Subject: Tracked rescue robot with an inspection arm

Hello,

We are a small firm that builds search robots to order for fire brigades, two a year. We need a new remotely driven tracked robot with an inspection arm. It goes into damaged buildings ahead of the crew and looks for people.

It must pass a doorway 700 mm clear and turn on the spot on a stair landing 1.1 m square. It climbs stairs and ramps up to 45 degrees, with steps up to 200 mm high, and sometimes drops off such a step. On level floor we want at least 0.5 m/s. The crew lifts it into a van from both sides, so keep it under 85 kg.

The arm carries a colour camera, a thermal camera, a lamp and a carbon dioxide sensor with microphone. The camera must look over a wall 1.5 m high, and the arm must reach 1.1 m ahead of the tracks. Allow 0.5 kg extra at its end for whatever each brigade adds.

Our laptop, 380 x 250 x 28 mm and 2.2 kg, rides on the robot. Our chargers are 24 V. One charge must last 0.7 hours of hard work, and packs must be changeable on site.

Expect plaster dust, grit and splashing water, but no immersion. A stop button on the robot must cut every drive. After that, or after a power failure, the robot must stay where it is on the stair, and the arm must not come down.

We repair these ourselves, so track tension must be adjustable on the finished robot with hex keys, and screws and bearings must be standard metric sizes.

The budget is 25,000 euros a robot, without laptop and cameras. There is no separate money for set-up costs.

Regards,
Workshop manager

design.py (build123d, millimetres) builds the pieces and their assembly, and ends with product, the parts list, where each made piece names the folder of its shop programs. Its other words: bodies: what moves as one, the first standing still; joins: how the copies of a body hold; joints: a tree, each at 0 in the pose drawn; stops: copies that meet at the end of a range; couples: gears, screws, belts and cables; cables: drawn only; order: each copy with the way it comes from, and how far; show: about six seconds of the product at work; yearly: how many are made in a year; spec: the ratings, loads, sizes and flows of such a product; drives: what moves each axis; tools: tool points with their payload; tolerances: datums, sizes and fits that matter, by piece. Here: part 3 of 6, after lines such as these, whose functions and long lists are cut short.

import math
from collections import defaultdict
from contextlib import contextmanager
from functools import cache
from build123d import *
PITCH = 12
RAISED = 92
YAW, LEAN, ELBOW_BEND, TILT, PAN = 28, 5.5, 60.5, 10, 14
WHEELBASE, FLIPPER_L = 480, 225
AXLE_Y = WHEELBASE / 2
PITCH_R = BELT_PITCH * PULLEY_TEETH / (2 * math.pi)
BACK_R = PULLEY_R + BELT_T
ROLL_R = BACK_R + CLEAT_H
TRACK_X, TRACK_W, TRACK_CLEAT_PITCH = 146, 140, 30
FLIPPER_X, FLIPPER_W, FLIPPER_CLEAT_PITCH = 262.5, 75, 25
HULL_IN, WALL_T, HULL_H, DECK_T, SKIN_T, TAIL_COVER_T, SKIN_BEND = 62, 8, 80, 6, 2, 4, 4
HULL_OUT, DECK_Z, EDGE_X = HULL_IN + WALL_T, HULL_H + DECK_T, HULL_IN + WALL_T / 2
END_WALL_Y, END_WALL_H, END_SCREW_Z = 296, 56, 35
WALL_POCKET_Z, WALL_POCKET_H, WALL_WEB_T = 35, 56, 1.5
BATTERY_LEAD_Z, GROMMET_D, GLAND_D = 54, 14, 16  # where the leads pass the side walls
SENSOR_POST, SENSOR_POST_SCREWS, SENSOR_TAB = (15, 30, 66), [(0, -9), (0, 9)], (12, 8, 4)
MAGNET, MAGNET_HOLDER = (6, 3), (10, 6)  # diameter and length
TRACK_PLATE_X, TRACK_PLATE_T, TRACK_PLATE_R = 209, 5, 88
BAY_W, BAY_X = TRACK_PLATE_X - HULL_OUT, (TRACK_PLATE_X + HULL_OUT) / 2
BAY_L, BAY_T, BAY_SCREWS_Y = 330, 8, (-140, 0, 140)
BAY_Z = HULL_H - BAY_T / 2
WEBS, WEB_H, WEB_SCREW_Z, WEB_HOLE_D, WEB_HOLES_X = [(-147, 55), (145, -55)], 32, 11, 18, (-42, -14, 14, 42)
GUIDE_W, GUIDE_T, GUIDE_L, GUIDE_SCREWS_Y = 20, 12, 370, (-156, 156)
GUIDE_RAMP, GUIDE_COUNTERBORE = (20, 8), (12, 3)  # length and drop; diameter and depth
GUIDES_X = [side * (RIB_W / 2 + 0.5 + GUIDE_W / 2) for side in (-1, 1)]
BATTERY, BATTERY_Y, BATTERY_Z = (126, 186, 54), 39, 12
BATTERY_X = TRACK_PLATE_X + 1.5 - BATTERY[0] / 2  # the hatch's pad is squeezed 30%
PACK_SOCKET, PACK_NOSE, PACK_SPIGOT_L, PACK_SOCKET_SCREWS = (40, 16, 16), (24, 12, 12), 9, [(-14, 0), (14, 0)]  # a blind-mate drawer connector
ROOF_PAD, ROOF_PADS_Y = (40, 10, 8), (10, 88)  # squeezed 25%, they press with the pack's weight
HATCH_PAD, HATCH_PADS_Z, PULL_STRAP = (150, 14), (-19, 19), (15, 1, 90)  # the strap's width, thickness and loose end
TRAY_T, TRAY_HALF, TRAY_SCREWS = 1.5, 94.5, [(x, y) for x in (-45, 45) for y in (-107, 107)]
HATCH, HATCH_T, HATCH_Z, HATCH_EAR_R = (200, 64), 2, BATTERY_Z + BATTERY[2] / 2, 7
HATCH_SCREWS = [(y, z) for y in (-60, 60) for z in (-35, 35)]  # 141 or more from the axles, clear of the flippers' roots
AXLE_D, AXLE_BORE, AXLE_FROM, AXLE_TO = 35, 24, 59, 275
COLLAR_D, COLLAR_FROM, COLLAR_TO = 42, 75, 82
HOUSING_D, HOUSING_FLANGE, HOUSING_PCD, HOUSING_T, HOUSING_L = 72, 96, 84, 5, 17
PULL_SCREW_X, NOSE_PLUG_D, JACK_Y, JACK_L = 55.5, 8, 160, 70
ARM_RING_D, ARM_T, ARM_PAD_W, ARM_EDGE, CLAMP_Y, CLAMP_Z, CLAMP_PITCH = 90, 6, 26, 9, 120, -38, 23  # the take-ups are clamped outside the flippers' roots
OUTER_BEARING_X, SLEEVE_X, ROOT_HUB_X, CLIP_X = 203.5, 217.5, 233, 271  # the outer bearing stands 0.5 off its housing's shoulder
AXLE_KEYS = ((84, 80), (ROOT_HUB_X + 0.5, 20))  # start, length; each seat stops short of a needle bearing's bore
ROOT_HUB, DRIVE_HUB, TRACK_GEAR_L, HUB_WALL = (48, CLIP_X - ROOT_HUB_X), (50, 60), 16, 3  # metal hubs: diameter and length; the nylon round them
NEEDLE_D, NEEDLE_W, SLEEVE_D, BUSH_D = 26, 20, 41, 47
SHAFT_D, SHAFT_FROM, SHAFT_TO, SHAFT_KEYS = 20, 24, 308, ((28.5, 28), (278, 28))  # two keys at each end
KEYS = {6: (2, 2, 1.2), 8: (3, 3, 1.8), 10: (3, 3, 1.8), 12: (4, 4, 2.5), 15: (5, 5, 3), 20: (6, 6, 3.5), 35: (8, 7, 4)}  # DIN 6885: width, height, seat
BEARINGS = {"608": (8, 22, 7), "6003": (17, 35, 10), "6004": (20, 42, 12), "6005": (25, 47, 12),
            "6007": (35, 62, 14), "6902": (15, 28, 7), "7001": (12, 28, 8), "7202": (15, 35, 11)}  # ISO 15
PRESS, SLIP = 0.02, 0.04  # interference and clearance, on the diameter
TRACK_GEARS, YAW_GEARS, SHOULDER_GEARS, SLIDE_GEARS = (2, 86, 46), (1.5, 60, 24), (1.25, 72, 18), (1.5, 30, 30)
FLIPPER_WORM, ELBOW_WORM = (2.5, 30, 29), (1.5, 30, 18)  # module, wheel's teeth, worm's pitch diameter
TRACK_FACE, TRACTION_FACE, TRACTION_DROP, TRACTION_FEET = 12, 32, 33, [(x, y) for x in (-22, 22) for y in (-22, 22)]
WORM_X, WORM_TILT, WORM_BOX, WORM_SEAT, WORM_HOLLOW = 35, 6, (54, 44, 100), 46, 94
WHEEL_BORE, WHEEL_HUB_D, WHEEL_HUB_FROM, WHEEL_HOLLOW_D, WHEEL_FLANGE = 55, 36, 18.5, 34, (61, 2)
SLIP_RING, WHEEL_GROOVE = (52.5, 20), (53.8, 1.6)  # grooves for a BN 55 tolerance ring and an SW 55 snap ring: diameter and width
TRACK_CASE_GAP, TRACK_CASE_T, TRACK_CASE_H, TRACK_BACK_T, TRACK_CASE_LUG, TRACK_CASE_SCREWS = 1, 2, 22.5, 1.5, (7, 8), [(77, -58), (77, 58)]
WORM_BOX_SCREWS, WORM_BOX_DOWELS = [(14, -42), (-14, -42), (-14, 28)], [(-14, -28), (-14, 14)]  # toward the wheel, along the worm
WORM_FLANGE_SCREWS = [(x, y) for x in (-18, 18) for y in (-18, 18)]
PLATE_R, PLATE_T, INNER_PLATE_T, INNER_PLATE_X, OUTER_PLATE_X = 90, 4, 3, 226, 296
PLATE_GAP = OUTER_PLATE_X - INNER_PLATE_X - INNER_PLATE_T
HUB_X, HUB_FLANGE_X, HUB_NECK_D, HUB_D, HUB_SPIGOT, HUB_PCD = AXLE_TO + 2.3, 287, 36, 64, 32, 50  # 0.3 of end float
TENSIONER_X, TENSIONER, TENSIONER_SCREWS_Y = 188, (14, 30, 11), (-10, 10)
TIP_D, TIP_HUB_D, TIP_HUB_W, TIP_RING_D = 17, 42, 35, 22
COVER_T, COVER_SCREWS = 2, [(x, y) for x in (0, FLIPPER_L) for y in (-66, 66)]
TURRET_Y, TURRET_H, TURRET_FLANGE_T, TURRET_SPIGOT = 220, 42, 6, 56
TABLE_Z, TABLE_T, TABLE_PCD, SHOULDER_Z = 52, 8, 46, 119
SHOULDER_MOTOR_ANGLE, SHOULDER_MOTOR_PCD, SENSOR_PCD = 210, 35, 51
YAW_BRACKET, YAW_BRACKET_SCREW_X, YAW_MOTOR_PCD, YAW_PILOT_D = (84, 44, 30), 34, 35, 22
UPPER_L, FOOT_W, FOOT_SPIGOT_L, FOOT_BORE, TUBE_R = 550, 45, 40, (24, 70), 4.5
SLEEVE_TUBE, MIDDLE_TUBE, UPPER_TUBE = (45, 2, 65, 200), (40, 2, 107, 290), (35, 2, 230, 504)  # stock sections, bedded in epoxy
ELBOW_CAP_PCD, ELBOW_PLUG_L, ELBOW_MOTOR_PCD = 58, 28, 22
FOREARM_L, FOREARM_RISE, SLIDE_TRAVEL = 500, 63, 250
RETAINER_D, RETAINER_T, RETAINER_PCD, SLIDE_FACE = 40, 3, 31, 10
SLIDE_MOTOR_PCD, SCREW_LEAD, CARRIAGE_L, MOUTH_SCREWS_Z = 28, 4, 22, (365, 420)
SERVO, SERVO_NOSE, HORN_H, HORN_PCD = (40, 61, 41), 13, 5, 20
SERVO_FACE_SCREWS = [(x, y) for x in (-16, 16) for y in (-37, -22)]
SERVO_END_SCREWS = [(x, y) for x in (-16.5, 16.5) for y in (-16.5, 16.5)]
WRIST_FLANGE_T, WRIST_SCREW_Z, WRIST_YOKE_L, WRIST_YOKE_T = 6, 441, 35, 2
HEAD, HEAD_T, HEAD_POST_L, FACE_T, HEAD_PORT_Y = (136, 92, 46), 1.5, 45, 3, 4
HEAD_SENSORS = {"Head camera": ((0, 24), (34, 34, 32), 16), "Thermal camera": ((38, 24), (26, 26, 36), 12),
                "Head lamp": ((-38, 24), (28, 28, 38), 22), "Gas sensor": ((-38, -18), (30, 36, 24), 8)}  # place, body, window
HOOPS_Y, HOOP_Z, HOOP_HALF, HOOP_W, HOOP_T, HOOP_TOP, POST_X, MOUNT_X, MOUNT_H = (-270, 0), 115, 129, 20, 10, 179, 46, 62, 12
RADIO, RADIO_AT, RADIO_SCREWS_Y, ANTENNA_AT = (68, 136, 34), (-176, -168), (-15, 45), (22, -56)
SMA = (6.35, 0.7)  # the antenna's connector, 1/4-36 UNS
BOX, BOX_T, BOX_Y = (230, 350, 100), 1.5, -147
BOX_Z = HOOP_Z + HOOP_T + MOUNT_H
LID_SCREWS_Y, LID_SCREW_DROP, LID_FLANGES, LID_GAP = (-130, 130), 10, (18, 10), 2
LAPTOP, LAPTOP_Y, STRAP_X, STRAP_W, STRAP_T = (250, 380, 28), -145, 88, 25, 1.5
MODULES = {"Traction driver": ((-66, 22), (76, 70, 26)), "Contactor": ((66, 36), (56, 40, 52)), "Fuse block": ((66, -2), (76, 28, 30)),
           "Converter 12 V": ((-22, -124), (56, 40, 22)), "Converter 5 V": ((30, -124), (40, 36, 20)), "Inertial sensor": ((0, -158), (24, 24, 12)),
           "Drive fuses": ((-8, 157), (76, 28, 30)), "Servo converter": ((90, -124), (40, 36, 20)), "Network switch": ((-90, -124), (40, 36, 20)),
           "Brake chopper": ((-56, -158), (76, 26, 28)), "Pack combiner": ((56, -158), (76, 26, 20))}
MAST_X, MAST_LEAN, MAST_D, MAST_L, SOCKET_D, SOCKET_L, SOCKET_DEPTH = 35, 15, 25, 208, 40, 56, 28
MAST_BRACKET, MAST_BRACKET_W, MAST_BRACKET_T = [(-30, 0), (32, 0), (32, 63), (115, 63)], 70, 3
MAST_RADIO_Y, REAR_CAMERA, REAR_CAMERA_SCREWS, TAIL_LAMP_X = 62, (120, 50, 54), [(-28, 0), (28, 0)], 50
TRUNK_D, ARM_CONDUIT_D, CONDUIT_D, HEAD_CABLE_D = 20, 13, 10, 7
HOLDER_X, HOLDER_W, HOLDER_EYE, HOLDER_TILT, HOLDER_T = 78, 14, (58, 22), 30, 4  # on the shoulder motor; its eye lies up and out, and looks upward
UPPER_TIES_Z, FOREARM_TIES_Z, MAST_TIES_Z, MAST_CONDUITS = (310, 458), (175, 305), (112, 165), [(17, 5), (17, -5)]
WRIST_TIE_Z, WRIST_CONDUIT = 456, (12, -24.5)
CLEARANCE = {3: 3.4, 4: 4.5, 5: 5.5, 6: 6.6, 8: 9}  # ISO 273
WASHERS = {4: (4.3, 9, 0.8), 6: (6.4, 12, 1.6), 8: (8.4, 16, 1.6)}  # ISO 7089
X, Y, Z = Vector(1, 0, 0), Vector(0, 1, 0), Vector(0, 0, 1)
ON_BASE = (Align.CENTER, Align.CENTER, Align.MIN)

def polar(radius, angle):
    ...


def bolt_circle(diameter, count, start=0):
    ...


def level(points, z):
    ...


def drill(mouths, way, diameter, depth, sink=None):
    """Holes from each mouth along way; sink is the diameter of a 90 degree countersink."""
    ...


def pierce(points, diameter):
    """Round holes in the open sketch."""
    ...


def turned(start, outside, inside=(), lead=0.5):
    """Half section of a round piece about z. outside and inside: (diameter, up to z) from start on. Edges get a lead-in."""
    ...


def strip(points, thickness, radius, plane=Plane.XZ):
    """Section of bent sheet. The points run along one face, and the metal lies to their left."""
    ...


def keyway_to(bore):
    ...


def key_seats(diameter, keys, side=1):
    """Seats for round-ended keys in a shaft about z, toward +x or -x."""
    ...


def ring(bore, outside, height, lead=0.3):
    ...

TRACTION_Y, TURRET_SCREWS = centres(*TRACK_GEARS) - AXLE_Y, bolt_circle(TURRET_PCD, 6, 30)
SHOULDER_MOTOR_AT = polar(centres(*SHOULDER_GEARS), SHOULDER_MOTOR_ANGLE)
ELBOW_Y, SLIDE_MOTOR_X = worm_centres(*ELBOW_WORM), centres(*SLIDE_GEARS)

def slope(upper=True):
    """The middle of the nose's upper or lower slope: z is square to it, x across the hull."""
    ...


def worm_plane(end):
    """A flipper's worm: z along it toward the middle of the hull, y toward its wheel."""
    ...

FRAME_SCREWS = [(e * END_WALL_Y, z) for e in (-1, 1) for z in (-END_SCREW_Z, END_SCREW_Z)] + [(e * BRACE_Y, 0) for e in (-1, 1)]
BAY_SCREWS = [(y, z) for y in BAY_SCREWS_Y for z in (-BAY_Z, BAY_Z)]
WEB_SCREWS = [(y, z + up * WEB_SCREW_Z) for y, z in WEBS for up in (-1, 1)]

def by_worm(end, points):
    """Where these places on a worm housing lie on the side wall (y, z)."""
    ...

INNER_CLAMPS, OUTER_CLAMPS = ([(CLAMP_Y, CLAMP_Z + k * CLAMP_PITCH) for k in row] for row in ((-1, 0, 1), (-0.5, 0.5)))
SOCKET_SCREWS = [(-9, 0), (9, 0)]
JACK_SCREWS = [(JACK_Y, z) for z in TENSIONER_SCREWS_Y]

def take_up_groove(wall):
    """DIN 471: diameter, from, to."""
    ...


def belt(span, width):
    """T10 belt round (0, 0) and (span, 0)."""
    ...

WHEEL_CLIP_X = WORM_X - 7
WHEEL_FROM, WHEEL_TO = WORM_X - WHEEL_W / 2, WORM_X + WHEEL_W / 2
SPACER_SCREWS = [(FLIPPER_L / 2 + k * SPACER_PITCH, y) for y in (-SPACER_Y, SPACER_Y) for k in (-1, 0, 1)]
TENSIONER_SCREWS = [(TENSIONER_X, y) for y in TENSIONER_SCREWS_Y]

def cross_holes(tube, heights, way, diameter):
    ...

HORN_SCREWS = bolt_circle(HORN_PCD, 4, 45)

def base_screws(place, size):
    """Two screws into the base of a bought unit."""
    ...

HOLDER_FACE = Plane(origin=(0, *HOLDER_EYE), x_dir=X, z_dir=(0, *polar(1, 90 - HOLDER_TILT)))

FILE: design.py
FOOT_SOCKET_ANGLE = round(math.degrees(math.acos(slope().z_dir.Z)) - MAST_LEAN, 1)
SOCKET_SET_Z = SOCKET_L - SOCKET_DEPTH / 2


def socket_face(angle):
    return Plane.XY.rotated((-angle, 0, 0))


def mast_socket(angle):
    """Round bar, cut on the slant, bored for the mast."""
    face = socket_face(angle)
    with BuildPart() as socket:
        with Locations((0, 0, -SOCKET_D)):
            Cylinder(SOCKET_D / 2, SOCKET_D + SOCKET_L, align=ON_BASE)
        split(bisect_by=face)
        drill([(0, 0, SOCKET_L)], -Z, MAST_D + 0.1, SOCKET_DEPTH)
        drill([(-SOCKET_D / 2, 0, SOCKET_SET_Z)], X, 5, SOCKET_D)
        drill([face.from_local_coords(p) for p in SOCKET_SCREWS], face.z_dir, 5, 14)
    return socket.part


@cache
def make_foot_socket():
    return mast_socket(FOOT_SOCKET_ANGLE)


@cache
def make_top_socket():
    return mast_socket(MAST_LEAN)


@cache
def make_mast():
    return ring(MAST_D - 4, MAST_D, MAST_L, 0)


SERVER_PLUG_Y = MAST_RADIO_Y + sum(RADIO_SCREWS_Y) / 2


@cache
def make_mast_bracket():
    with BuildPart() as bracket:
        extrude(strip(MAST_BRACKET, MAST_BRACKET_T, 4, Plane.YZ), amount=MAST_BRACKET_W / 2, both=True)
        drill(level(SOCKET_SCREWS, 0), Z, CLEARANCE[5], MAST_BRACKET_T)
        drill(level(REAR_CAMERA_SCREWS, 0), Z, CLEARANCE[4], MAST_BRACKET_T)
        drill([(0, MAST_RADIO_Y + y, MAST_BRACKET[-1][1]) for y in RADIO_SCREWS_Y], Z, CLEARANCE[4], MAST_BRACKET_T)
        drill([(0, SERVER_PLUG_Y, MAST_BRACKET[-1][1])], Z, CONDUIT_D + 4, MAST_BRACKET_T)
    return bracket.part


# ======== Bought parts
SCREW_HEADS = {"Cap": ("ISO4762", {3: (5.5, 3), 4: (7, 4), 5: (8.5, 5), 6: (10, 6), 8: (13, 8)}),
               "Button": ("ISO7380", {3: (5.7, 1.65), 4: (7.6, 2.2), 5: (9.5, 2.75), 6: (10.5, 3.3), 8: (14, 4.4)}),
               "Countersunk": ("ISO10642", {3: (6.72, 0), 4: (8.96, 0), 5: (11.2, 0), 6: (13.44, 0)}),
               "Set": ("ISO4026", {5: (5, 0)})}


@cache
def make_screw(kind, d, length):
    across, high = SCREW_HEADS[kind][1][d]
    r, head = d / 2, across / 2
    top = {"Cap": [(r, 0), (head, 0), (head, 0.9 * high), (0.9 * head, high)],
           "Button": [(r, 0), (head, 0), (head, 0.15 * high), (0.8 * head, 0.6 * high), (0.42 * head, high)],
           "Countersunk": [(r, r - head), (head, 0)], "Set": [(r, 0)]}[kind]
    with BuildPart() as screw:
        with BuildSketch(Plane.XZ):
            Polygon((0, -length), (0.78 * r, -length), (r, 0.22 * r - length), *top, (0, high), align=None)
        revolve(axis=Axis.Z)
        with BuildSketch(Plane.XY.offset(high)):
            RegularPolygon((0.4 if kind == "Cap" else 0.28) * d, 6, major_radius=False)
        extrude(amount=-0.4 * d, mode=Mode.SUBTRACT)
    return screw.part


@cache
def make_nut(d, flats, height):
    with BuildPart() as nut:
        with BuildSketch():
            RegularPolygon(flats / 2, 6, major_radius=False)
            pierce([(0, 0)], d)
        extrude(amount=height)
    return nut.part


@cache
def make_ring(bore, outside, height):
    return ring(bore, outside, height, 0)


@cache
def make_circlip(groove, width, thickness):
    """DIN 471, as it sits in its groove."""
    with BuildPart() as clip:
        with BuildSketch():
            with Locations((-width / 4, 0)):
                Circle(groove / 2 + 0.75 * width)
            lugs = [polar(groove / 2 + width / 2, side * 340 / groove) for side in (-1, 1)]
            with Locations(*lugs):
                Circle(0.65 * width)
            pierce([(0, 0)], groove)
            pierce(lugs, width / 2)
            Rectangle(groove, 2.4, align=(Align.MIN, Align.CENTER), mode=Mode.SUBTRACT)
        extrude(amount=thickness)
    return clip.part


@cache
def make_split_ring(bore, outside, height):
    with BuildPart() as band:
        add(ring(bore, outside, height, 0))
        Box(outside, 3, height, align=(Align.MIN, Align.CENTER, Align.MIN), mode=Mode.SUBTRACT)
    return band.part


def make_tolerance_ring():
    """A waved band of spring steel, as it sits squeezed between hub and wheel."""
    bore, width = SLIP_RING
    return make_split_ring(bore - 2 * PRESS, WHEEL_BORE + 2 * PRESS, width)


@cache
def make_bearing_ring(number, inner):
    bore, outside, width = BEARINGS[number]
    split_d = bore + 0.32 * (outside - bore)
    return ring(bore, split_d, width, 0.5) if inner else ring(split_d + 0.5, outside, width, 0.5)


@cache
def make_key(shaft, length):
    """Lies in its seat in a shaft about z."""
    width, height, seat = KEYS[shaft]
    with BuildPart() as key:
        with BuildSketch(Plane.YZ.offset(shaft / 2 - seat)):
            with Locations((0, length / 2)):
                SlotOverall(length, width, rotation=90)
        extrude(amount=height)
    return key.part


@cache
def make_round(*rows):
    """A solid round part: its lower end, then (diameter, up to z)."""
    with BuildPart() as part:
        revolve(turned(rows[0], rows[1:], lead=0.4), Axis.Z)
    return part.part


@cache
def make_main_belt():
    return belt(WHEELBASE, TRACK_W)


@cache
def make_flipper_belt():
    return belt(FLIPPER_L, FLIPPER_W)


@cache
def make_output(d, length, key_from, key_to):
    """A gearmotor's output shaft with its key; z = 0 is the motor's face."""
    with BuildPart() as shaft:
        revolve(turned(-10, [(d - 0.02, length)]), Axis.Z)
        add(make_key(d, key_to - key_from).moved(Pos(0, 0, key_from)))
    return shaft.part


def gearmotor(rows, shaft, screws):
    """A round gearmotor behind z = 0. rows: from the tail on."""
    with BuildPart() as motor:
        revolve(turned(rows[0], rows[1:], lead=0.8), Axis.Z)
        drill([(0, 0, -10.2)], Z, shaft + 0.1, 20)
        if screws:
            drill(level(screws[1], 0), -Z, screws[0], 8)
    return motor.part


YAW_MOTOR_SCREWS, SHOULDER_MOTOR_SCREWS = (4, bolt_circle(YAW_MOTOR_PCD, 4, 45)), (4, bolt_circle(SHOULDER_MOTOR_PCD, 4, 45))
FLIPPER_MOTOR_L, YAW_MOTOR_L, ELBOW_MOTOR_L, SLIDE_MOTOR_L = 158, 127, 106, 58
ELBOW_MOTOR_SCREWS = (3, bolt_circle(ELBOW_MOTOR_PCD, 4, 45))


@cache
def make_yaw_motor():
    return gearmotor([-YAW_MOTOR_L, (26, -54), (42, 0), (YAW_PILOT_D - SLIP, 2)], 12, YAW_MOTOR_SCREWS)


@cache
def make_shoulder_motor():
    return gearmotor([-128, (28, -118), (38, -104), (35, -54), (42, 0), (21.96, 2)], 10, SHOULDER_MOTOR_SCREWS)


@cache
def make_elbow_motor():
    return gearmotor([-ELBOW_MOTOR_L, (22, -96), (26, -32), (28, 0), (13.96, 2)], 6, ELBOW_MOTOR_SCREWS)


@cache
def make_flipper_motor():
    pilot = WORM_BOX[2] / 2 - WORM_SEAT
    with BuildPart() as motor:
        add(gearmotor([-FLIPPER_MOTOR_L, (28, -146), (38, -132), (40, -58), (42, 0), (BEARINGS["7202"][1] - SLIP, pilot)], 8, None))
        with BuildSketch():
            RectangleRounded(45, 45, 4)
            pierce(WORM_FLANGE_SCREWS, CLEARANCE[4])
            pierce([(0, 0)], 20)
        extrude(amount=-6)
        drill([(0, 0, pilot)], -Z, 27, pilot - 1)
    return motor.part


TRACTION_BASE = BAY_T - HULL_H


@cache
def make_traction_motor():
    """The output runs along x; the motor lies along y, under it, with brake and encoder on its tail."""
    with BuildPart() as motor:
        with BuildSketch(Plane.YZ):
            Circle(36)
            with Locations((1, TRACTION_BASE / 2)):
                Rectangle(74, -TRACTION_BASE)
        extrude(amount=TRACTION_FACE, both=True)
        with Locations(Location((0, 0, -TRACTION_DROP), (-90, 0, 0))):
            add(make_round(38, (60, 44), (70, 160), (66, 176), (60, 202), (40, 214)))
        drill([(-TRACTION_FACE, 0, 0)], X, 15.1, 2 * TRACTION_FACE)
        drill(level(TRACTION_FEET, TRACTION_BASE), Z, 6, 14)
    return motor.part

@cache
def make_slide_motor():
    """A worm head on z, its motor out along +x, its encoder beside it."""
    with BuildPart() as motor:
        with BuildSketch():
            RectangleRounded(34, 34, 5)
        extrude(amount=SLIDE_MOTOR_L)
        for y, z, rows in ((2, 40, (17, (34, 54), (30, 75), (20, 80))), (-8, 10, (17, (17, 50), (8, 60)))):
            with Locations(Location((0, y, z), (0, 90, 0))):
                add(make_round(*rows))
        drill([(0, 0, 0)], Z, 8.1, 10.2)
        drill(level(bolt_circle(SLIDE_MOTOR_PCD, 4, 45), 0), Z, 3, 8)
    return motor.part


SLIDE_GEAR_DROP = RETAINER_T + 1 + SLIDE_FACE
SCREW_CLIP_Z = -BEARINGS["608"][2] - SLIDE_GEAR_DROP
SCREW_KEY = (SCREW_CLIP_Z + 1, 8)


@cache
def make_lead_screw():
    """Tr10 x 4 with a machined, keyed end; z = 0 is the bearing's shoulder."""
    with BuildPart() as screw:
        add(make_round(SCREW_CLIP_Z - 2.2, (8, SCREW_CLIP_Z - 0.9), (7.6, SCREW_CLIP_Z), (8, 0), (10, SLIDE_TRAVEL + 50)))  # groove: DIN 471
        key_seats(8, [SCREW_KEY])
    return screw.part


SERVO_END_Y = SERVO_NOSE - SERVO[1]


@cache
def make_servo():
    width, length, height = SERVO
    with BuildPart() as case:
        with BuildSketch():
            with Locations((0, SERVO_NOSE - length / 2)):
                RectangleRounded(width, length, 1.5)
            pierce([(0, 0)], 8.1)
        extrude(amount=-height)
        drill(level(SERVO_FACE_SCREWS, 0), -Z, 3, 8)
        drill([(x, SERVO_END_Y, z - height / 2) for x, z in SERVO_END_SCREWS], Y, 3, 7)
    return case.part


@cache
def make_servo_horn():
    """Horn, shaft and idler."""
    far = -SERVO[2] - HORN_H
    with BuildPart() as horn:
        add(make_round(far, (28, -SERVO[2] - 0.2), (8, 0.2), (28, HORN_H)))
        drill(level(HORN_SCREWS, HORN_H), -Z, 3, HORN_H - 0.2)
        drill(level(HORN_SCREWS, far), Z, 3, HORN_H - 0.2)
    return horn.part


def unit(size, screws, d, radius=2):
    """A bought box with tapped holes in its base."""
    with BuildPart() as box:
        Box(*size, align=ON_BASE)
        fillet(box.edges().filter_by(Axis.Z), radius)
        chamfer(box.edges().group_by(Axis.Z)[-1], radius / 2)
        drill(level(screws, 0), Z, d, 8)
    return box.part


@cache
def make_module(name):
    size = MODULES[name][1]
    return unit(size, base_screws((0, 0), size), 3)


@cache
def make_head_sensor(name):
    _, size, window = HEAD_SENSORS[name]
    with BuildPart() as sensor:
        add(unit(size, base_screws((0, 0), size), 3))
        add(make_round(size[2], (window, HEAD_POST_L + FACE_T - 0.5)))
    return sensor.part


RADIO_SCREWS = [(0, y) for y in RADIO_SCREWS_Y]


@cache
def make_video_server():
    return unit(RADIO, RADIO_SCREWS, 4, 6)


@cache
def make_radio():
    with BuildPart() as box:
        add(make_video_server())
        drill(level([ANTENNA_AT], RADIO[2]), -Z, SMA[0], 8)
    return box.part


@cache
def make_rear_camera():
    with BuildPart() as camera:
        add(unit(REAR_CAMERA, REAR_CAMERA_SCREWS, 4, 12))
        with Locations(*[Location((x, -REAR_CAMERA[1] / 2, REAR_CAMERA[2] / 2 - 3), (90, 0, 0)) for x in (-26, 26)]):
            add(make_round(-1, (34, 12), (26, 16)))
        drill(level(SOCKET_SCREWS, 0), Z, 12, 4)
        drill([(TAIL_LAMP_X, 0, 0)], Z, 5, 8)
    return camera.part


@cache
def make_tail_lamp():
    """A lamp on a ball stem, with an M5 stud."""
    with BuildPart() as lamp:
        add(make_round(-6, (5, 0), (12, 4), (26, 24), (10, 40)))
        with Locations(Location((0, 0, 56), (90, 0, 0))):
            add(make_round(-14, (24, -6), (36, 20), (40, 28)))
    return lamp.part


@cache
def make_shoulder_sensor():
    with BuildPart() as sensor:
        with BuildSketch():
            SlotCenterToCenter(SENSOR_PCD, 10, rotation=90)
            Circle(22)
            pierce(bolt_circle(SENSOR_PCD, 2, 90), CLEARANCE[3])
        extrude(amount=3)
        add(make_round(3, (40, 16)))
        drill([(0, 0, 0)], Z, 32, MAGNET_HOLDER[1] + 5.5)
    return sensor.part


@cache
def make_flipper_sensor():
    """Its bush rides on the magnet holder, and its tab keeps it from turning; z = 0 lies on the post."""
    length = SHAFT_FROM - SENSOR_POST[0] / 2 - 0.3
    with BuildPart() as sensor:
        add(make_round(0, (22, length)))
        Box(*SENSOR_TAB[:2], SENSOR_TAB[2] - 0.2, align=(Align.CENTER, Align.CENTER, Align.MAX))
        drill([(0, 0, length)], -Z, MAGNET_HOLDER[0] + 0.05, MAGNET_HOLDER[1] + 1)
    return sensor.part


@cache
def make_battery():
    """Its contacts lie in a recess of its inner face."""
    with BuildPart() as pack:
        Box(*BATTERY, align=ON_BASE)
        fillet(pack.edges(), 3)
        with BuildSketch(Plane.YZ.offset(-BATTERY[0] / 2)):
            with Locations((0, BATTERY_LEAD_Z - BATTERY_Z)):
                RectangleRounded(PACK_NOSE[0] + 0.6, PACK_NOSE[1] + 0.6, 3)
        extrude(amount=PACK_NOSE[2], mode=Mode.SUBTRACT)
    return pack.part


@cache
def make_battery_socket():
    """The pack slides onto its floating nose; z = 0 lies on the side wall's web, and its lead leaves through the spigot."""
    with BuildPart() as socket:
        with BuildSketch(Plane.XY.offset(PACK_SOCKET[2])):
            RectangleRounded(*PACK_NOSE[:2], 3)
        extrude(amount=PACK_NOSE[2])
        chamfer(socket.edges().group_by(Axis.Z)[-1], 2)
        add(unit(PACK_SOCKET, PACK_SOCKET_SCREWS, 3))
        Cylinder(GROMMET_D / 2, PACK_SPIGOT_L, align=(Align.CENTER, Align.CENTER, Align.MAX))
    return socket.part


@cache
def make_pull_strap():
    """Webbing round a pack; its loose end is folded behind the hatch, and springs out when that is off."""
    width, thickness, end = PULL_STRAP
    face = BATTERY[0] / 2 + thickness
    with BuildPart() as strap:
        with BuildSketch():
            RectangleRounded(2 * face, BATTERY[1] + 2 * thickness, 3 + thickness)
            with Locations((face, end / 2)):
                Rectangle(2 * thickness, 12, align=(Align.MIN, Align.MAX))
            with Locations((face + 1.5 * thickness, 0)):
                Rectangle(thickness, end)
            RectangleRounded(*BATTERY[:2], 3, mode=Mode.SUBTRACT)
        extrude(amount=width / 2, both=True)
    return strap.part


def make_bedding(outer, inner, bolts, way, hole):
    """Filled epoxy between two stock tubes: it takes up whatever their tolerances leave."""
    inside, start = outer[0] - 2 * outer[1], max(outer[2], inner[2])
    with BuildPart() as bedding:
        with BuildSketch(Plane.XY.offset(start)):
            RectangleRounded(inside, inside, TUBE_R - inner[1])
            RectangleRounded(inner[0], inner[0], TUBE_R, mode=Mode.SUBTRACT)
        extrude(amount=outer[3] - start)
        cross_holes(outer, bolts, way, hole)
    return bedding.part


@cache
def make_laptop():
    """Closed; it is strapped to the housing's lid."""
    with BuildPart() as laptop:
        for z, height in ((0, 18), (18.6, LAPTOP[2] - 18.6)):
            with BuildSketch(Plane.XY.offset(z)):
                RectangleRounded(*LAPTOP[:2], 14)
            extrude(amount=height)
        fillet(laptop.edges().group_by(Axis.Z)[-1] + laptop.edges().group_by(Axis.Z)[0], 6)
        Box(LAPTOP[0] - 4, LAPTOP[1] - 30, 20, align=ON_BASE)
    return laptop.part


LAPTOP_Z = BOX[2] + BOX_T + LID_GAP


@cache
def make_strap():
    """Round laptop and housing, in the housing's frame."""
    front, back, top = LAPTOP_Y - BOX_Y + LAPTOP[1] / 2, LAPTOP_Y - BOX_Y - LAPTOP[1] / 2, LAPTOP_Z + LAPTOP[2]
    with BuildSketch(Plane.YZ) as inside:
        Polygon((-BOX[1] / 2, 0), (BOX[1] / 2, 0), (front, LAPTOP_Z), (front, top), (back, top), (back, LAPTOP_Z), align=None)
        fillet(inside.vertices(), 4)
    with BuildPart() as strap:
        extrude(offset(inside.sketch, STRAP_T, mode=Mode.PRIVATE), amount=STRAP_W / 2, both=True)
        extrude(inside.sketch, amount=STRAP_W, both=True, mode=Mode.SUBTRACT)
    return strap.part


def tie(circles):
    """A cable tie, drawn tight round these circles (x, y, radius), which are listed anticlockwise."""
    with BuildSketch() as inside:
        corners = []
        for a, b in zip(circles, [*circles[1:], circles[0]]):
            angle = math.degrees(math.atan2(b[1] - a[1], b[0] - a[0]) - math.acos((a[2] - b[2]) / math.dist(a[:2], b[:2])))
            corners += [Vector(c[:2]) + Vector(polar(c[2], angle)) for c in (a, b)]
        with BuildLine():
            for k in range(0, len(corners), 2):
                Line(corners[k], corners[k + 1])
                TangentArc(corners[k + 1], corners[(k + 2) % len(corners)], tangent=corners[k + 1] - corners[k])
        make_face()
    with BuildPart() as band:
        extrude(offset(inside.sketch, 1.3, mode=Mode.PRIVATE), amount=2.4, both=True)
        extrude(inside.sketch, amount=3, both=True, mode=Mode.SUBTRACT)
    return band.part


BESIDE_TUBE = (UPPER_TUBE[0] + ARM_CONDUIT_D) / 2


@cache
def make_arm_tie():
    c = UPPER_TUBE[0] / 2 - TUBE_R
    return tie([(c, -c, TUBE_R), (BESIDE_TUBE, 0, ARM_CONDUIT_D / 2 + 0.5), (c, c, TUBE_R), (-c, c, TUBE_R), (-c, -c, TUBE_R)])


@cache
def make_mast_tie():
    return tie([(0, 0, MAST_D / 2), *((x, y, CONDUIT_D / 2 + 0.5) for x, y in MAST_CONDUITS[::-1])])


@cache
def make_wrist_tie():
    x, y, r = SERVO[2] / 2 - 0.5, SERVO[0] / 2 - 0.5, 0.72
    return tie([(*WRIST_CONDUIT, HEAD_CABLE_D / 2 + 0.5), (x, -y, r), (x, y, r), (-x, y, r), (-x, -y, r)])


@cache
def make_dowel(d, length):
    with BuildPart() as pin:
        revolve(turned(0, [(d, length)], lead=d / 10), Axis.Z)
    return pin.part


@cache
def make_rubber_mount():
    with BuildPart() as mount:
        add(make_round(-6, (5, 0), (20, MOUNT_H)))
        drill([(0, 0, MOUNT_H)], -Z, 5, 7)
    return mount.part


@cache
def make_head_post():
    with BuildPart() as post:
        with BuildSketch():
            RegularPolygon(2.75, 6, major_radius=False)
        extrude(amount=HEAD_POST_L)
        drill([(0, 0, 0)], Z, 3, 8)
        drill([(0, 0, HEAD_POST_L)], -Z, 3, 8)
    return post.part


def make_grommet(hole, sheet):
    return make_hollow(hole - 3.6, -sheet - 1, (hole + 1.6, -sheet), (hole, 0), (hole + 4, 1.5))


@cache
def make_hollow(bore, *rows):
    """A round part with a bore: its lower end, then (diameter, up to z)."""
    with BuildPart() as part:
        revolve(turned(rows[0], rows[1:], [(bore, rows[-1][1])], 0), Axis.Z)
    return part.part


# ======== Where each copy sits, and in which order it goes on
places, bodies, joins, joints, couples, drives, fasteners = defaultdict(list), defaultdict(list), [], [], [], [], {}
order = []
bench = [order]


def at(frame, origin=(0, 0, 0), z=Z, x=None):
    return frame * Plane(origin=origin, x_dir=x, z_dir=z).location


def along(frame, z):
    return frame * Pos(0, 0, z)


def point(frame, p=(0, 0, 0)):
    return (frame * Pos(*p)).position


def toward(frame, way=Z):
    return point(frame, way) - frame.position


def listed(vector):
    return [round(v, 5) for v in vector]


def step(names, way=None, path=None, travel=200, **words):
    route = {"path": [listed(move) for move in path]} if path else {"from": listed(way), "travel": travel} if way else {}
    bench[-1].append({"put": names, **route, **words})


def add_copy(piece, place, body):
    places[piece].append(place)
    bodies[body].append(name := f"{piece}-{len(places[piece])}")
    return name


def put(piece, place, body="chassis", way=Z, path=None, **words):
    """One copy, or a list of them, in one step. way and path are in the copy's own frame."""
    many = place if isinstance(place, list) else [place]
    names = [add_copy(piece, p, body) for p in many]
    step(names, way and toward(many[0], way), path and [toward(many[0], move) for move in path], **words)
    return names if many is place else names[0]


@contextmanager
def group(name, way=None, path=None, **words):
    """What is put inside is built aside, and then comes from way."""
    bench.append([])
    yield
    steps = bench.pop()
    bench[-1].append({"group": name, "steps": steps})
    step(["@" + name], way, path, **words)


def join(how, host, *others):
    joins.extend([other, host, how] for other in others)


# Every screw goes in with medium thread locker
def screws(kind, d, length, frame, points, way=Z, body="chassis", then=None):
    """then: the rest of the way out, where the screws sit inside something."""
    fasteners[piece := f"{kind} screw M{d}x{length}"] = f"{SCREW_HEADS[kind][0]} M{d}x{length}"
    names = [add_copy(piece, at(frame, p, way), body) for p in points]
    step(names, toward(frame, way), then and [toward(frame, way) * (length + 2), then], length + 10)


def dowels(d, length, frame, points, way, body="chassis"):
    fasteners[piece := f"Dowel {d}x{length}"] = f"ISO2338 {d}x{length}"
    return put(piece, [at(frame, p, way) for p in points], body, travel=length + 10)


def key(shaft, seat, frame, body, path=None):
    fasteners[piece := f"Key {KEYS[shaft][0]}x{seat[1]}"] = f"parallel key DIN 6885 A {KEYS[shaft][0]}x{KEYS[shaft][1]}x{seat[1]}"
    return put(piece, along(frame, seat[0]), body, X, path)


def pair(first, second, way):
    """The two parts of a bought unit: each (piece, place, body)."""
    names = [add_copy(*first), add_copy(*second)]
    step(names, way)
    return names


def bearing(number, place, inner_body, outer_body, way=Z):
    return pair((f"Bearing {number} inner ring", place, inner_body), (f"Bearing {number} outer ring", place, outer_body), toward(place, way))


def seat(rings, shaft, housing):
    # The shafts' seats are k5 and drawn at their nominal size
    for inner, outer in rings:
        join("press", shaft, inner)
        join("press", housing, outer)


def slide_in(rings, shaft):
    """Angular contact bearings, face to face: pressed on a worm, a sliding fit in its housing, and shimmed to 0.02 of end float."""
    for inner, _ in rings:
        join("press", shaft, inner)


def magnet(shaft, end, body):
    """end: the shaft's end face, z pointing out of it."""
    holder = put("Magnet holder", end, body)
    join("glue", holder, shaft, put("Sensor magnet", along(end, MAGNET_HOLDER[1] - MAGNET[1]), body))


def hinge(name, on, frame, way=Z, **words):
    joints.append({"name": name, "type": "hinge", "on": on, "moves": name, "at": listed(frame.position), "axis": listed(toward(frame, way)), **words})


def drive(joint, by, rated, peak, speed, **words):
    drives.append({"joint": joint, "by": by, "rated": rated, "peak": peak, "speed": speed, **words})


def meshed(gear, centre, gearing):
    """The place of a pinion at centre that meshes with the gear."""
    _, teeth, pinion = gearing
    local = point(gear.inverse(), centre)
    angle = math.degrees(math.atan2(local.Y, local.X))
    return gear * Pos(local.X, local.Y, 0) * Rot(0, 0, angle + 180 + (angle * teeth + 180) / pinion)


def spur_stage(joint, rotor, on, pinion, gearing, between):
    hinge(rotor, on, pinion)
    couples.append({"follows": rotor, "drive": joint, "ratio": -gearing[1] / gearing[2], "between": between})


def threaded(wheel, worm, gearing):
    """The worm, turned until its groove takes the wheel's tooth."""
    tooth = toward(wheel, X)
    angle = math.degrees(math.atan2(tooth.dot(toward(worm)), -tooth.dot(toward(worm, Y))))
    return worm * Rot(0, 0, 90 - angle * gearing[1])


def worm_stage(joint, rotor, on, axis, worm, gearing, between):
    hinge(rotor, on, worm)
    hand = round(axis.cross(toward(worm, Y)).dot(toward(worm)))
    couples.append({"follows": rotor, "drive": joint, "ratio": hand * gearing[1], "between": between})


def cleats(frame, span, pitch, rows):
    """Cleats round a belt, in rows by turns; one stands square on the floor."""
    wrap = math.pi * PITCH_R
    down = toward(frame.inverse(), -Z)
    angle = math.degrees(math.atan2(down.Y, down.X))
    start = span + wrap * (angle + 90) / 180 if down.X > 0 else 2 * span + wrap * ((angle - 90) % 360 + 180) / 180
    out = []
    for k in range(round(2 * (span + wrap) / pitch)):
        half, run = divmod(start + k * pitch, span + wrap)
        turn = 180 * max(run - span, 0) / wrap
        out.append(frame * Pos(span / 2, 0) * Rot(0, 0, 180 * half) * Pos(min(run, span) - span / 2, 0) * Rot(0, 0, turn + 180) * Pos(0, BACK_R, rows[k % len(rows)]))
    return out


NOSE_RISE = WHEELBASE * math.sin(math.radians(PITCH))
CHASSIS = Pos(0, 0, ROLL_R + NOSE_RISE / 2) * Rot(PITCH, 0, 0)
SIDES, ENDS = {-1: "left", 1: "right"}, {-1: "rear", 1: "front"}
FLIPPER_ANGLES = {(-1, -1): PITCH, (1, -1): PITCH, (-1, 1): -PITCH - math.degrees(math.asin(NOSE_RISE / FLIPPER_L)), (1, 1): RAISED}
TURRET = CHASSIS * Pos(0, TURRET_Y, DECK_Z) * Rot(0, 0, YAW)
UPPER = along(TURRET, SHOULDER_Z) * Rot(-LEAN, 0, 0)
HOLDER = at(TURRET, (HOLDER_X, SHOULDER_MOTOR_AT[0], SHOULDER_Z + SHOULDER_MOTOR_AT[1]), X, Y)
TRUNK_EYE = HOLDER * HOLDER_FACE.location
ELBOW = UPPER * Pos(0, ELBOW_Y, UPPER_L) * Rot(-ELBOW_BEND, 0, 0) * Rot(0, 0, 180)
FOREARM = ELBOW * Pos(0, FOREARM_RISE, 0)
WRIST = along(FOREARM, FOREARM_L)
WRIST_YOKE = WRIST * Rot(-TILT, 0, 0)
HEAD_BOX = at(WRIST_YOKE * Rot(0, 0, -PAN), (0, -HEAD[2] / 2, WRIST_YOKE_L + HORN_H - HEAD_T + HEAD[1] / 2), Y, -X)
HOUSING = CHASSIS * Pos(0, BOX_Y, BOX_Z)
TAIL = CHASSIS * Rot(0, 0, 180)
TAIL_SLOPE = TAIL * slope().location
MAST = TAIL * Pos(slope().from_local_coords((-MAST_X, 0, TAIL_COVER_T))) * Rot(-MAST_LEAN, 0, 0)
MAST_TOP = along(MAST, 2 * (SOCKET_L - SOCKET_DEPTH) + MAST_L) * Rot(MAST_LEAN, 0, 0) * Rot(0, 0, 180)


def axle_frame(side, end):
    return at(CHASSIS, (0, end * AXLE_Y, 0), side * X, Y)


def flipper_frame(side, end):
    reach, rise = polar(1, FLIPPER_ANGLES[side, end])
    return at(CHASSIS, (0, end * AXLE_Y, 0), side * X, (0, end * reach, rise))


def axle_body(side, end):
    return f"{SIDES[side]} track" if end < 0 else f"{SIDES[side]} front axle"


def flipper_body(side, end):
    return f"{ENDS[end]} {SIDES[side]} flipper"


def through_wall(side, x, points):
    return [(side * x, y, z) for y, z in points]


def side_wall(side):
    web = WALL_WEB_T / 2
    socket_at = at(CHASSIS, (side * (EDGE_X + web), BATTERY_Y, BATTERY_LEAD_Z), side * X, Y)
    put("Side wall", at(CHASSIS, (side * EDGE_X, 0, 0), X, Y))
    put("Battery socket", socket_at)
    screws("Button", 3, 8, socket_at, level(PACK_SOCKET_SCREWS, -WALL_WEB_T), -Z)
    put("Gland", at(CHASSIS, (side * (EDGE_X - web), 0, -TRACTION_DROP), -side * X))
    put("Panel nut M16", at(CHASSIS, (side * (EDGE_X + web), 0, -TRACTION_DROP), side * X))


def build_hull():
    side_wall(-1)
    put("End wall", [at(CHASSIS, (0, end * END_WALL_Y, 0), -Y, X) for end in ENDS], way=X)
    put("Brace", CHASSIS, way=X)
    with group("right wall", toward(CHASSIS, X)):
        side_wall(1)
    for side in SIDES:
        screws("Cap", 5, 16, CHASSIS, through_wall(side, HULL_OUT, FRAME_SCREWS), side * X)
        put("Bay web", [CHASSIS * Pos(p) for p in through_wall(side, BAY_X, WEBS)], way=side * X)
        screws("Button", 5, 16, CHASSIS, through_wall(side, HULL_IN, WEB_SCREWS), -side * X)


def take_up(piece, place, wall):
    """A front axle's housing, with its arm, in its slot."""
    with group(f"{piece.lower()} {len(places[piece]) + 1}", toward(place, -Z)):
        housing = put(piece, place)
        arm_at = at(CHASSIS, point(CHASSIS.inverse() * place, -ARM_T / 2 * Z), X, Y)
        join("glue", housing, put("Take-up arm", arm_at, way=toward(arm_at.inverse() * place)))  # retaining compound keeps the housing from turning
    put("Circlip 72", along(place, take_up_groove(wall)[1]) * Rot(0, 0, 90), travel=30)
    return housing


def clamp_screws(kind, d, length, side, x, points):
    put(f"Washer M{d}", [at(CHASSIS, p, side * X) for p in through_wall(side, x, points)])
    screws(kind, d, length, CHASSIS, through_wall(side, x + WASHERS[d][2], points), side * X)


def build_axle(side, end):
    """The hollow axle in its inner bearing, and the flipper's shaft and worm wheel."""
    frame, turning, axle, flipper = axle_frame(side, end), flipper_frame(side, end), axle_body(side, end), flipper_body(side, end)
    housing_at = along(frame, HULL_OUT) * Rot(180, 0, 0)
    if end > 0:
        housing = take_up("Inner take-up", housing_at, WALL_T)
        clamp_screws("Cap", 8, 16, side, HULL_OUT + ARM_T, INNER_CLAMPS)  # 22 N m
        screws("Cap", 5, 35, CHASSIS, [(side * PULL_SCREW_X, END_WALL_Y + WALL_T / 2, 0)], Y)
    else:
        housing = put("Axle housing", housing_at, way=-Z)  # its screws go in with the back of the gear case
    rings = bearing("6007", along(frame, COLLAR_FROM - BEARINGS["6007"][2]), axle, "chassis")
    with group(f"{flipper} axle", toward(frame)):
        tube = put("Hollow axle", frame, axle)
        join("press", tube, put("Needle bearing", along(frame, AXLE_FROM), axle, -Z), put("Needle bearing", along(frame, AXLE_TO - NEEDLE_W), axle))
    seat([rings], tube, housing)
    shaft = put("Flipper shaft", turning, flipper, travel=300)
    up = toward(turning.inverse(), toward(CHASSIS))
    put("Thrust washer", along(turning, AXLE_FROM - 2), flipper, path=[-45 * Z, 160 * up])
    for way in (1, -1):
        key(SHAFT_D, SHAFT_KEYS[0], at(turning, x=way * X), flipper, [7 * X, -45 * Z, 160 * Vector(way * up.X, way * up.Y, up.Z)])
    with group(f"{flipper} wheel", path=[toward(turning, -34 * Z), toward(CHASSIS, 160 * Z)]):
        hub = put("Wheel hub", turning, flipper)
        slip_ring = put("Tolerance ring", along(turning, WORM_X - SLIP_RING[1] / 2), flipper, -Z)
        wheel = put("Flipper wheel", along(turning, WORM_X), flipper, -Z)
        join("press", slip_ring, hub, wheel)
        put("Snap ring", along(turning, WHEEL_FROM - WHEEL_GROOVE[1]), flipper, -Z)
    put("Circlip 20", along(turning, WHEEL_CLIP_X - 1.2), flipper, path=[-12 * Z, 160 * up])
    with group(f"{flipper} magnet", path=[toward(turning, -12 * Z), toward(CHASSIS, 160 * Z)]):
        magnet(shaft, along(turning, SHAFT_FROM) * Rot(180, 0, 0), flipper)
    hinge(axle, "chassis", along(frame, TRACK_X), side * Z)
    hinge(flipper, "chassis", along(frame, TRACK_X), side * end * Z)
    return tube, wheel, shaft


def build_flipper_drive(side, end, wheel):
    flipper = flipper_body(side, end)
    rotor, box = f"{flipper} worm", CHASSIS * Pos(side * WORM_X, 0, 0) * worm_plane(end).location
    worm_at, face = threaded(flipper_frame(side, end), box, FLIPPER_WORM), WORM_BOX[2] / 2
    with group(f"{flipper} drive", toward(box, -Y)):
        put("Worm housing", box)
        with group(rotor, toward(box)):
            worm = put("Flipper worm", worm_at, rotor)
            slide_in([bearing("7202", along(box, -WORM_SEAT), rotor, "chassis", -Z), bearing("7202", along(box, WORM_SEAT - BEARINGS["7202"][2]), rotor, "chassis")], worm)
        motor = pair(("Flipper motor", along(box, face) * Rot(180, 0, 0), "chassis"), ("Flipper motor shaft", along(worm_at, face) * Rot(180, 0, 0), rotor), toward(box))
        screws("Cap", 4, 14, box, level(WORM_FLANGE_SCREWS, face + 6))
    screws("Cap", 5, 16, CHASSIS, through_wall(side, HULL_OUT, by_worm(end, WORM_BOX_SCREWS)), side * X)
    # With the mesh set and the screws tight, the dowels' holes are reamed through wall and housing in one go
    join("press", f"Side wall-{1 + (side > 0)}", *dowels(6, 16, CHASSIS, through_wall(side, HULL_IN - 8, by_worm(end, WORM_BOX_DOWELS)), side * X))
    worm_stage(flipper, rotor, "chassis", toward(CHASSIS, end * X), box, FLIPPER_WORM, [worm, wheel])
    # 1200:1. The gearhead gives 7.3 N m and the worm passes 32% or more of it; its lead of 4.9 degrees locks it, and the motor's spring brake of 0.05 N m backs it.
    # At 70 N m the wheel's flanks see 370 MPa of the 660 that the bronze bears, and the keys 64.
    # In a landing the clutch slips at 180 N m: 222 MPa in one tooth alone, and 164 on the keys. The sensor reads the shaft, so it stays true
    drive(flipper, motor, 70, 150, 25, brake=True)


def build_sensor_post(end):
    post, slot = at(CHASSIS, (0, end * (END_WALL_Y - WALL_T / 2), 0), -end * Y, end * X), worm_plane(end).z_dir
    for side in SIDES:
        place = at(CHASSIS, (side * SENSOR_POST[0] / 2, end * AXLE_Y, 0), side * X, slot)
        put("Flipper sensor", place, path=[-6.5 * Z, toward(place.inverse(), toward(CHASSIS, 160 * Z))])
    put("Sensor post", post, path=[toward(post.inverse(), toward(CHASSIS, 64 * slot)), 160 * Y])
    screws("Cap", 4, 16, post, level(SENSOR_POST_SCREWS, -WALL_T), -Z)


def build_track(side, tubes):
    name, out, rear = SIDES[side], toward(CHASSIS, side * X), axle_frame(side, -1)
    track, rotor = axle_body(side, -1), f"{name} traction rotor"
    gear_at, motor_at = along(rear, COLLAR_TO), CHASSIS * Pos(side * BAY_X, TRACTION_Y, 0)
    pinion_at = meshed(gear_at, motor_at.position, TRACK_GEARS)
    back_at, case_at = along(rear, COLLAR_FROM), along(rear, COLLAR_FROM + TRACK_BACK_T)
    with group(f"{name} case back", out):
        join("press", put("Track case back", back_at), *put("Clinch nut", [at(back_at, p, -Z) for p in level(TRACK_CASE_SCREWS, 0)]))
    screws("Button", 5, 16, case_at, level(bolt_circle(HOUSING_PCD, 4, 45), 0))
    for end in ENDS:
        key(AXLE_D, AXLE_KEYS[0], axle_frame(side, end), axle_body(side, end), [8 * X, 230 * Z])
    gear = put("Track gear", gear_at, track)
    for up, piece in ((-1, "Bay floor"), (1, "Bay roof")):
        with group(f"{name} {piece.lower()}", out):
            plate = put(piece, CHASSIS * Pos(side * BAY_X, 0, up * BAY_Z))
            if up < 0:
                output = along(pinion_at, BAY_X - TRACTION_FACE - COLLAR_TO) * Rot(180, 0, 0)
                motor = pair(("Traction motor", motor_at, "chassis"), ("Traction motor shaft", output, rotor), toward(CHASSIS))
                screws("Countersunk", 6, 20, motor_at, level(TRACTION_FEET, -HULL_H), -Z)
                put("Track case", case_at, way=-Z)
                pinion = put("Track pinion", pinion_at, rotor, -Z)
                screws("Set", 5, 6, pinion_at, [(keyway_to(15) + 5.8, 0, 20.5)], X, rotor)
            else:
                join("glue", plate, *put("Roof pad", [at(CHASSIS, (side * BAY_X, y, HULL_H - BAY_T), -Z, X) for y in ROOF_PADS_Y]))
                tray_at = at(CHASSIS, (side * BAY_X, BATTERY_Y, 0), Z, side * X)
                tray = put("Battery tray", tray_at, way=-Z)
                screws("Button", 4, 10, tray_at, level(TRAY_SCREWS, HULL_H - BAY_T - TRAY_T), -Z)
            put("Belt guide", [at(CHASSIS, (side * (TRACK_X + x), 0, up * HULL_H), up * Z, side * X) for x in GUIDES_X])
            screws("Countersunk", 5, 16, CHASSIS, [(side * TRACK_X + x, y, up * (HULL_H + GUIDE_T - GUIDE_COUNTERBORE[1])) for x in GUIDES_X for y in GUIDE_SCREWS_Y], up * Z)
        screws("Button", 4, 16, CHASSIS, [(side * HULL_IN, y, up * BAY_Z) for y in BAY_SCREWS_Y], -side * X, then=toward(CHASSIS, 100 * up * Z))
    screws("Cap", 4, 12, case_at, level(TRACK_CASE_SCREWS, TRACK_CASE_LUG[1]))
    pulleys, rings = {}, {}
    for end in ENDS:
        frame, axle = axle_frame(side, end), axle_body(side, end)
        with group(f"{axle} pulley", out):
            hub = put("Drive hub", along(gear_at, TRACK_GEAR_L), axle) if end < 0 else put("Root hub", along(frame, COLLAR_TO), axle)
            pulleys[end] = put("Drive pulley" if end < 0 else "Front pulley", frame, axle)
            join("glue", hub, pulleys[end])
        put("Circlip 35", along(frame, OUTER_BEARING_X - 1.5), axle)
        rings[end] = bearing("6007", along(frame, OUTER_BEARING_X), axle, "chassis")
    skin, housing_at, front = TRACK_PLATE_X + TRACK_PLATE_T, along(rear, TRACK_PLATE_X), axle_frame(side, 1)
    with group(f"{name} track plate", out):
        put(f"{name.title()} track plate", at(CHASSIS, (side * (skin - TRACK_PLATE_T / 2), 0, 0), X, Y))
        seat([rings[-1]], tubes[-1], put("Axle housing", housing_at, way=-Z))
        screws("Cap", 5, 10, housing_at, level(bolt_circle(HOUSING_PCD, 4, 45), -HOUSING_T), -Z)
        put("Tensioner", front * Pos(JACK_Y - AXLE_Y, 0, skin + TENSIONER[2] / 2))
        screws("Countersunk", 4, 12, CHASSIS, through_wall(side, TRACK_PLATE_X + 0.2, JACK_SCREWS), -side * X)
        seat([rings[1]], tubes[1], take_up("Outer take-up", along(front, TRACK_PLATE_X), TRACK_PLATE_T))
        clamp_screws("Button", 6, 12, side, skin, OUTER_CLAMPS)  # 8 N m
        put("Jack screw", at(front, ((SLIP - HOUSING_D) / 2 - JACK_L, 0, skin + TENSIONER[2] / 2), -X), travel=JACK_L)  # a key reaches its socket from behind the flipper's root
    screws("Button", 4, 16, CHASSIS, through_wall(side, skin, BAY_SCREWS), side * X)
    screws("Button", 5, 16, CHASSIS, through_wall(side, skin, WEB_SCREWS), side * X)
    battery_at = at(CHASSIS, (side * BATTERY_X, BATTERY_Y, BATTERY_Z), Z, side * X)
    with group(f"{name} battery", out):
        battery = put("Battery", battery_at)
        join("tie", battery, put("Pull strap", along(battery_at, BATTERY[2] / 2), way=None, in_place="tied"))
    join("rests", tray, battery)
    hatch_at = at(CHASSIS, (side * skin, BATTERY_Y, HATCH_Z), side * X, Y)
    with group(f"{name} hatch", out):
        join("glue", put("Battery hatch", hatch_at), *put("Battery pad", [at(hatch_at, (0, z, 0), -Z, X) for z in HATCH_PADS_Z]))
    screws("Button", 4, 6, hatch_at, level(HATCH_SCREWS, HATCH_T))
    belt_at = along(rear, TRACK_X)
    # Laid round the pulleys with the front axle slid back, closed with pins, taken up to 500 N a strand, and clamped.
    # With the front flipper forward, hex keys reach pull screw, jack screw and both clamps on the finished robot
    band = put("Main belt", belt_at, way=None, in_place="threaded")
    join("weld", band, *put("Track cleat", cleats(belt_at, WHEELBASE, TRACK_CLEAT_PITCH, [0])))
    spur_stage(track, rotor, "chassis", pinion_at * Rot(90 - 90 * side, 0, 0), TRACK_GEARS, [pinion, gear])
    couples.append({"follows": axle_body(side, 1), "drive": track, "between": [pulleys[1], pulleys[-1]], "belt": band})
    drive(track, motor, 38, 90, 360, brake=True)

def tensioner(frame, face, way, body):
    """On a flipper plate: face is its outside, way points out of it."""
    middle = FLIPPER_X + way * (PLATE_GAP - TENSIONER[2]) / 2
    put("Tensioner", frame * Pos(TENSIONER_X, 0, middle), body, -way * Z)
    screws("Button", 4, 12, frame, level(TENSIONER_SCREWS, face), way * Z, body)
    screws("Set", 5, 30, frame, [(FLIPPER_L - TIP_RING_D / 2 - 30, 0, middle)], -X, body)


def build_flipper(side, end, shaft):
    frame, hub_frame, axle, body = flipper_frame(side, end), axle_frame(side, end), axle_body(side, end), flipper_body(side, end)
    tip, out, face = f"{body} tip", toward(frame), OUTER_PLATE_X + PLATE_T
    tip_at = frame * Pos(FLIPPER_L, 0, FLIPPER_X)
    put("Axle sleeve", along(hub_frame, SLEEVE_X), axle)
    with group(f"{body} inner plate", out):
        plate = put("Front inner plate" if end > 0 else "Rear inner plate", along(frame, INNER_PLATE_X), body)
        join("press", plate, put("Flipper bush", along(frame, INNER_PLATE_X + INNER_PLATE_T), body))
        join("glue", plate, put("Pulley guard", along(frame, INNER_PLATE_X + INNER_PLATE_T), body))
        put("Flipper spacer", [frame * Pos(*p, FLIPPER_X) for p in SPACER_SCREWS], body)
        screws("Button", 5, 12, frame, level(SPACER_SCREWS, INNER_PLATE_X), -Z, body)
        put("Belt shoe", [frame * Pos(FLIPPER_L / 2, 0, FLIPPER_X) * Rot(0, 0, a) for a in (0, 180)], body)
        tensioner(frame, INNER_PLATE_X, -1, body)
        with group(tip, out):
            pin = put("Tip axle", tip_at, body)
            tip_hub, tip_pulley = put("Tip hub", tip_at, tip), put("Tip pulley", tip_at, tip)
            join("glue", tip_hub, tip_pulley)
            seat([bearing("6003", along(tip_at, -TIP_HUB_W / 2), body, tip, -Z), bearing("6003", along(tip_at, TIP_HUB_W / 2 - BEARINGS["6003"][2]), body, tip)], pin, tip_hub)
            for way in (-1, 1):
                put("Tip ring", at(tip_at, (0, 0, way * TIP_HUB_W / 2), way * Z), body)
        screws("Button", 8, 16, frame, [(FLIPPER_L, 0, INNER_PLATE_X)], -Z, body)
    key(AXLE_D, AXLE_KEYS[1], hub_frame, axle, [8 * X, 100 * Z])
    with group(f"{body} root pulley", out):
        root_hub, root_pulley = put("Root hub", along(hub_frame, ROOT_HUB_X), axle), put("Root pulley", hub_frame, axle)
        join("glue", root_hub, root_pulley)
    put("Circlip 35", along(hub_frame, CLIP_X), axle)
    put("Thrust washer", along(frame, AXLE_TO), body)
    for way in (1, -1):
        key(SHAFT_D, SHAFT_KEYS[1], at(frame, x=way * X), body, [7 * X, 60 * Z])
    with group(f"{body} outer plate", out):
        put("Front outer plate" if end > 0 else "Rear outer plate", along(frame, OUTER_PLATE_X), body)
        join("press", shaft, put("Flipper hub", frame, body, -Z))
        screws("Button", 6, 12, frame, level(bolt_circle(HUB_PCD, 6, 30), face), Z, body)
        tensioner(frame, face, 1, body)
    screws("Button", 5, 12, frame, level(SPACER_SCREWS, face), Z, body)
    put("End washer", along(frame, SHAFT_TO), body)
    screws("Button", 8, 16, frame, [(FLIPPER_L, 0, face), (0, 0, SHAFT_TO + 3)], Z, body)
    if end > 0:
        put("Flipper cover", along(frame, face), body)
        screws("Button", 4, 6, frame, level(COVER_SCREWS, face + COVER_T), Z, body)
    belt_at = along(frame, FLIPPER_X)
    band = put("Flipper belt", belt_at, body, None, in_place="threaded")  # laid round with the tip axle slid back, and closed with pins
    join("weld", band, *put("Flipper cleat", cleats(belt_at, FLIPPER_L, FLIPPER_CLEAT_PITCH, [-FLIPPER_W / 4, FLIPPER_W / 4]), body))
    hinge(tip, body, tip_at, side * Z)
    couples.append({"follows": tip, "drive": axle, "between": [tip_pulley, root_pulley], "belt": band})
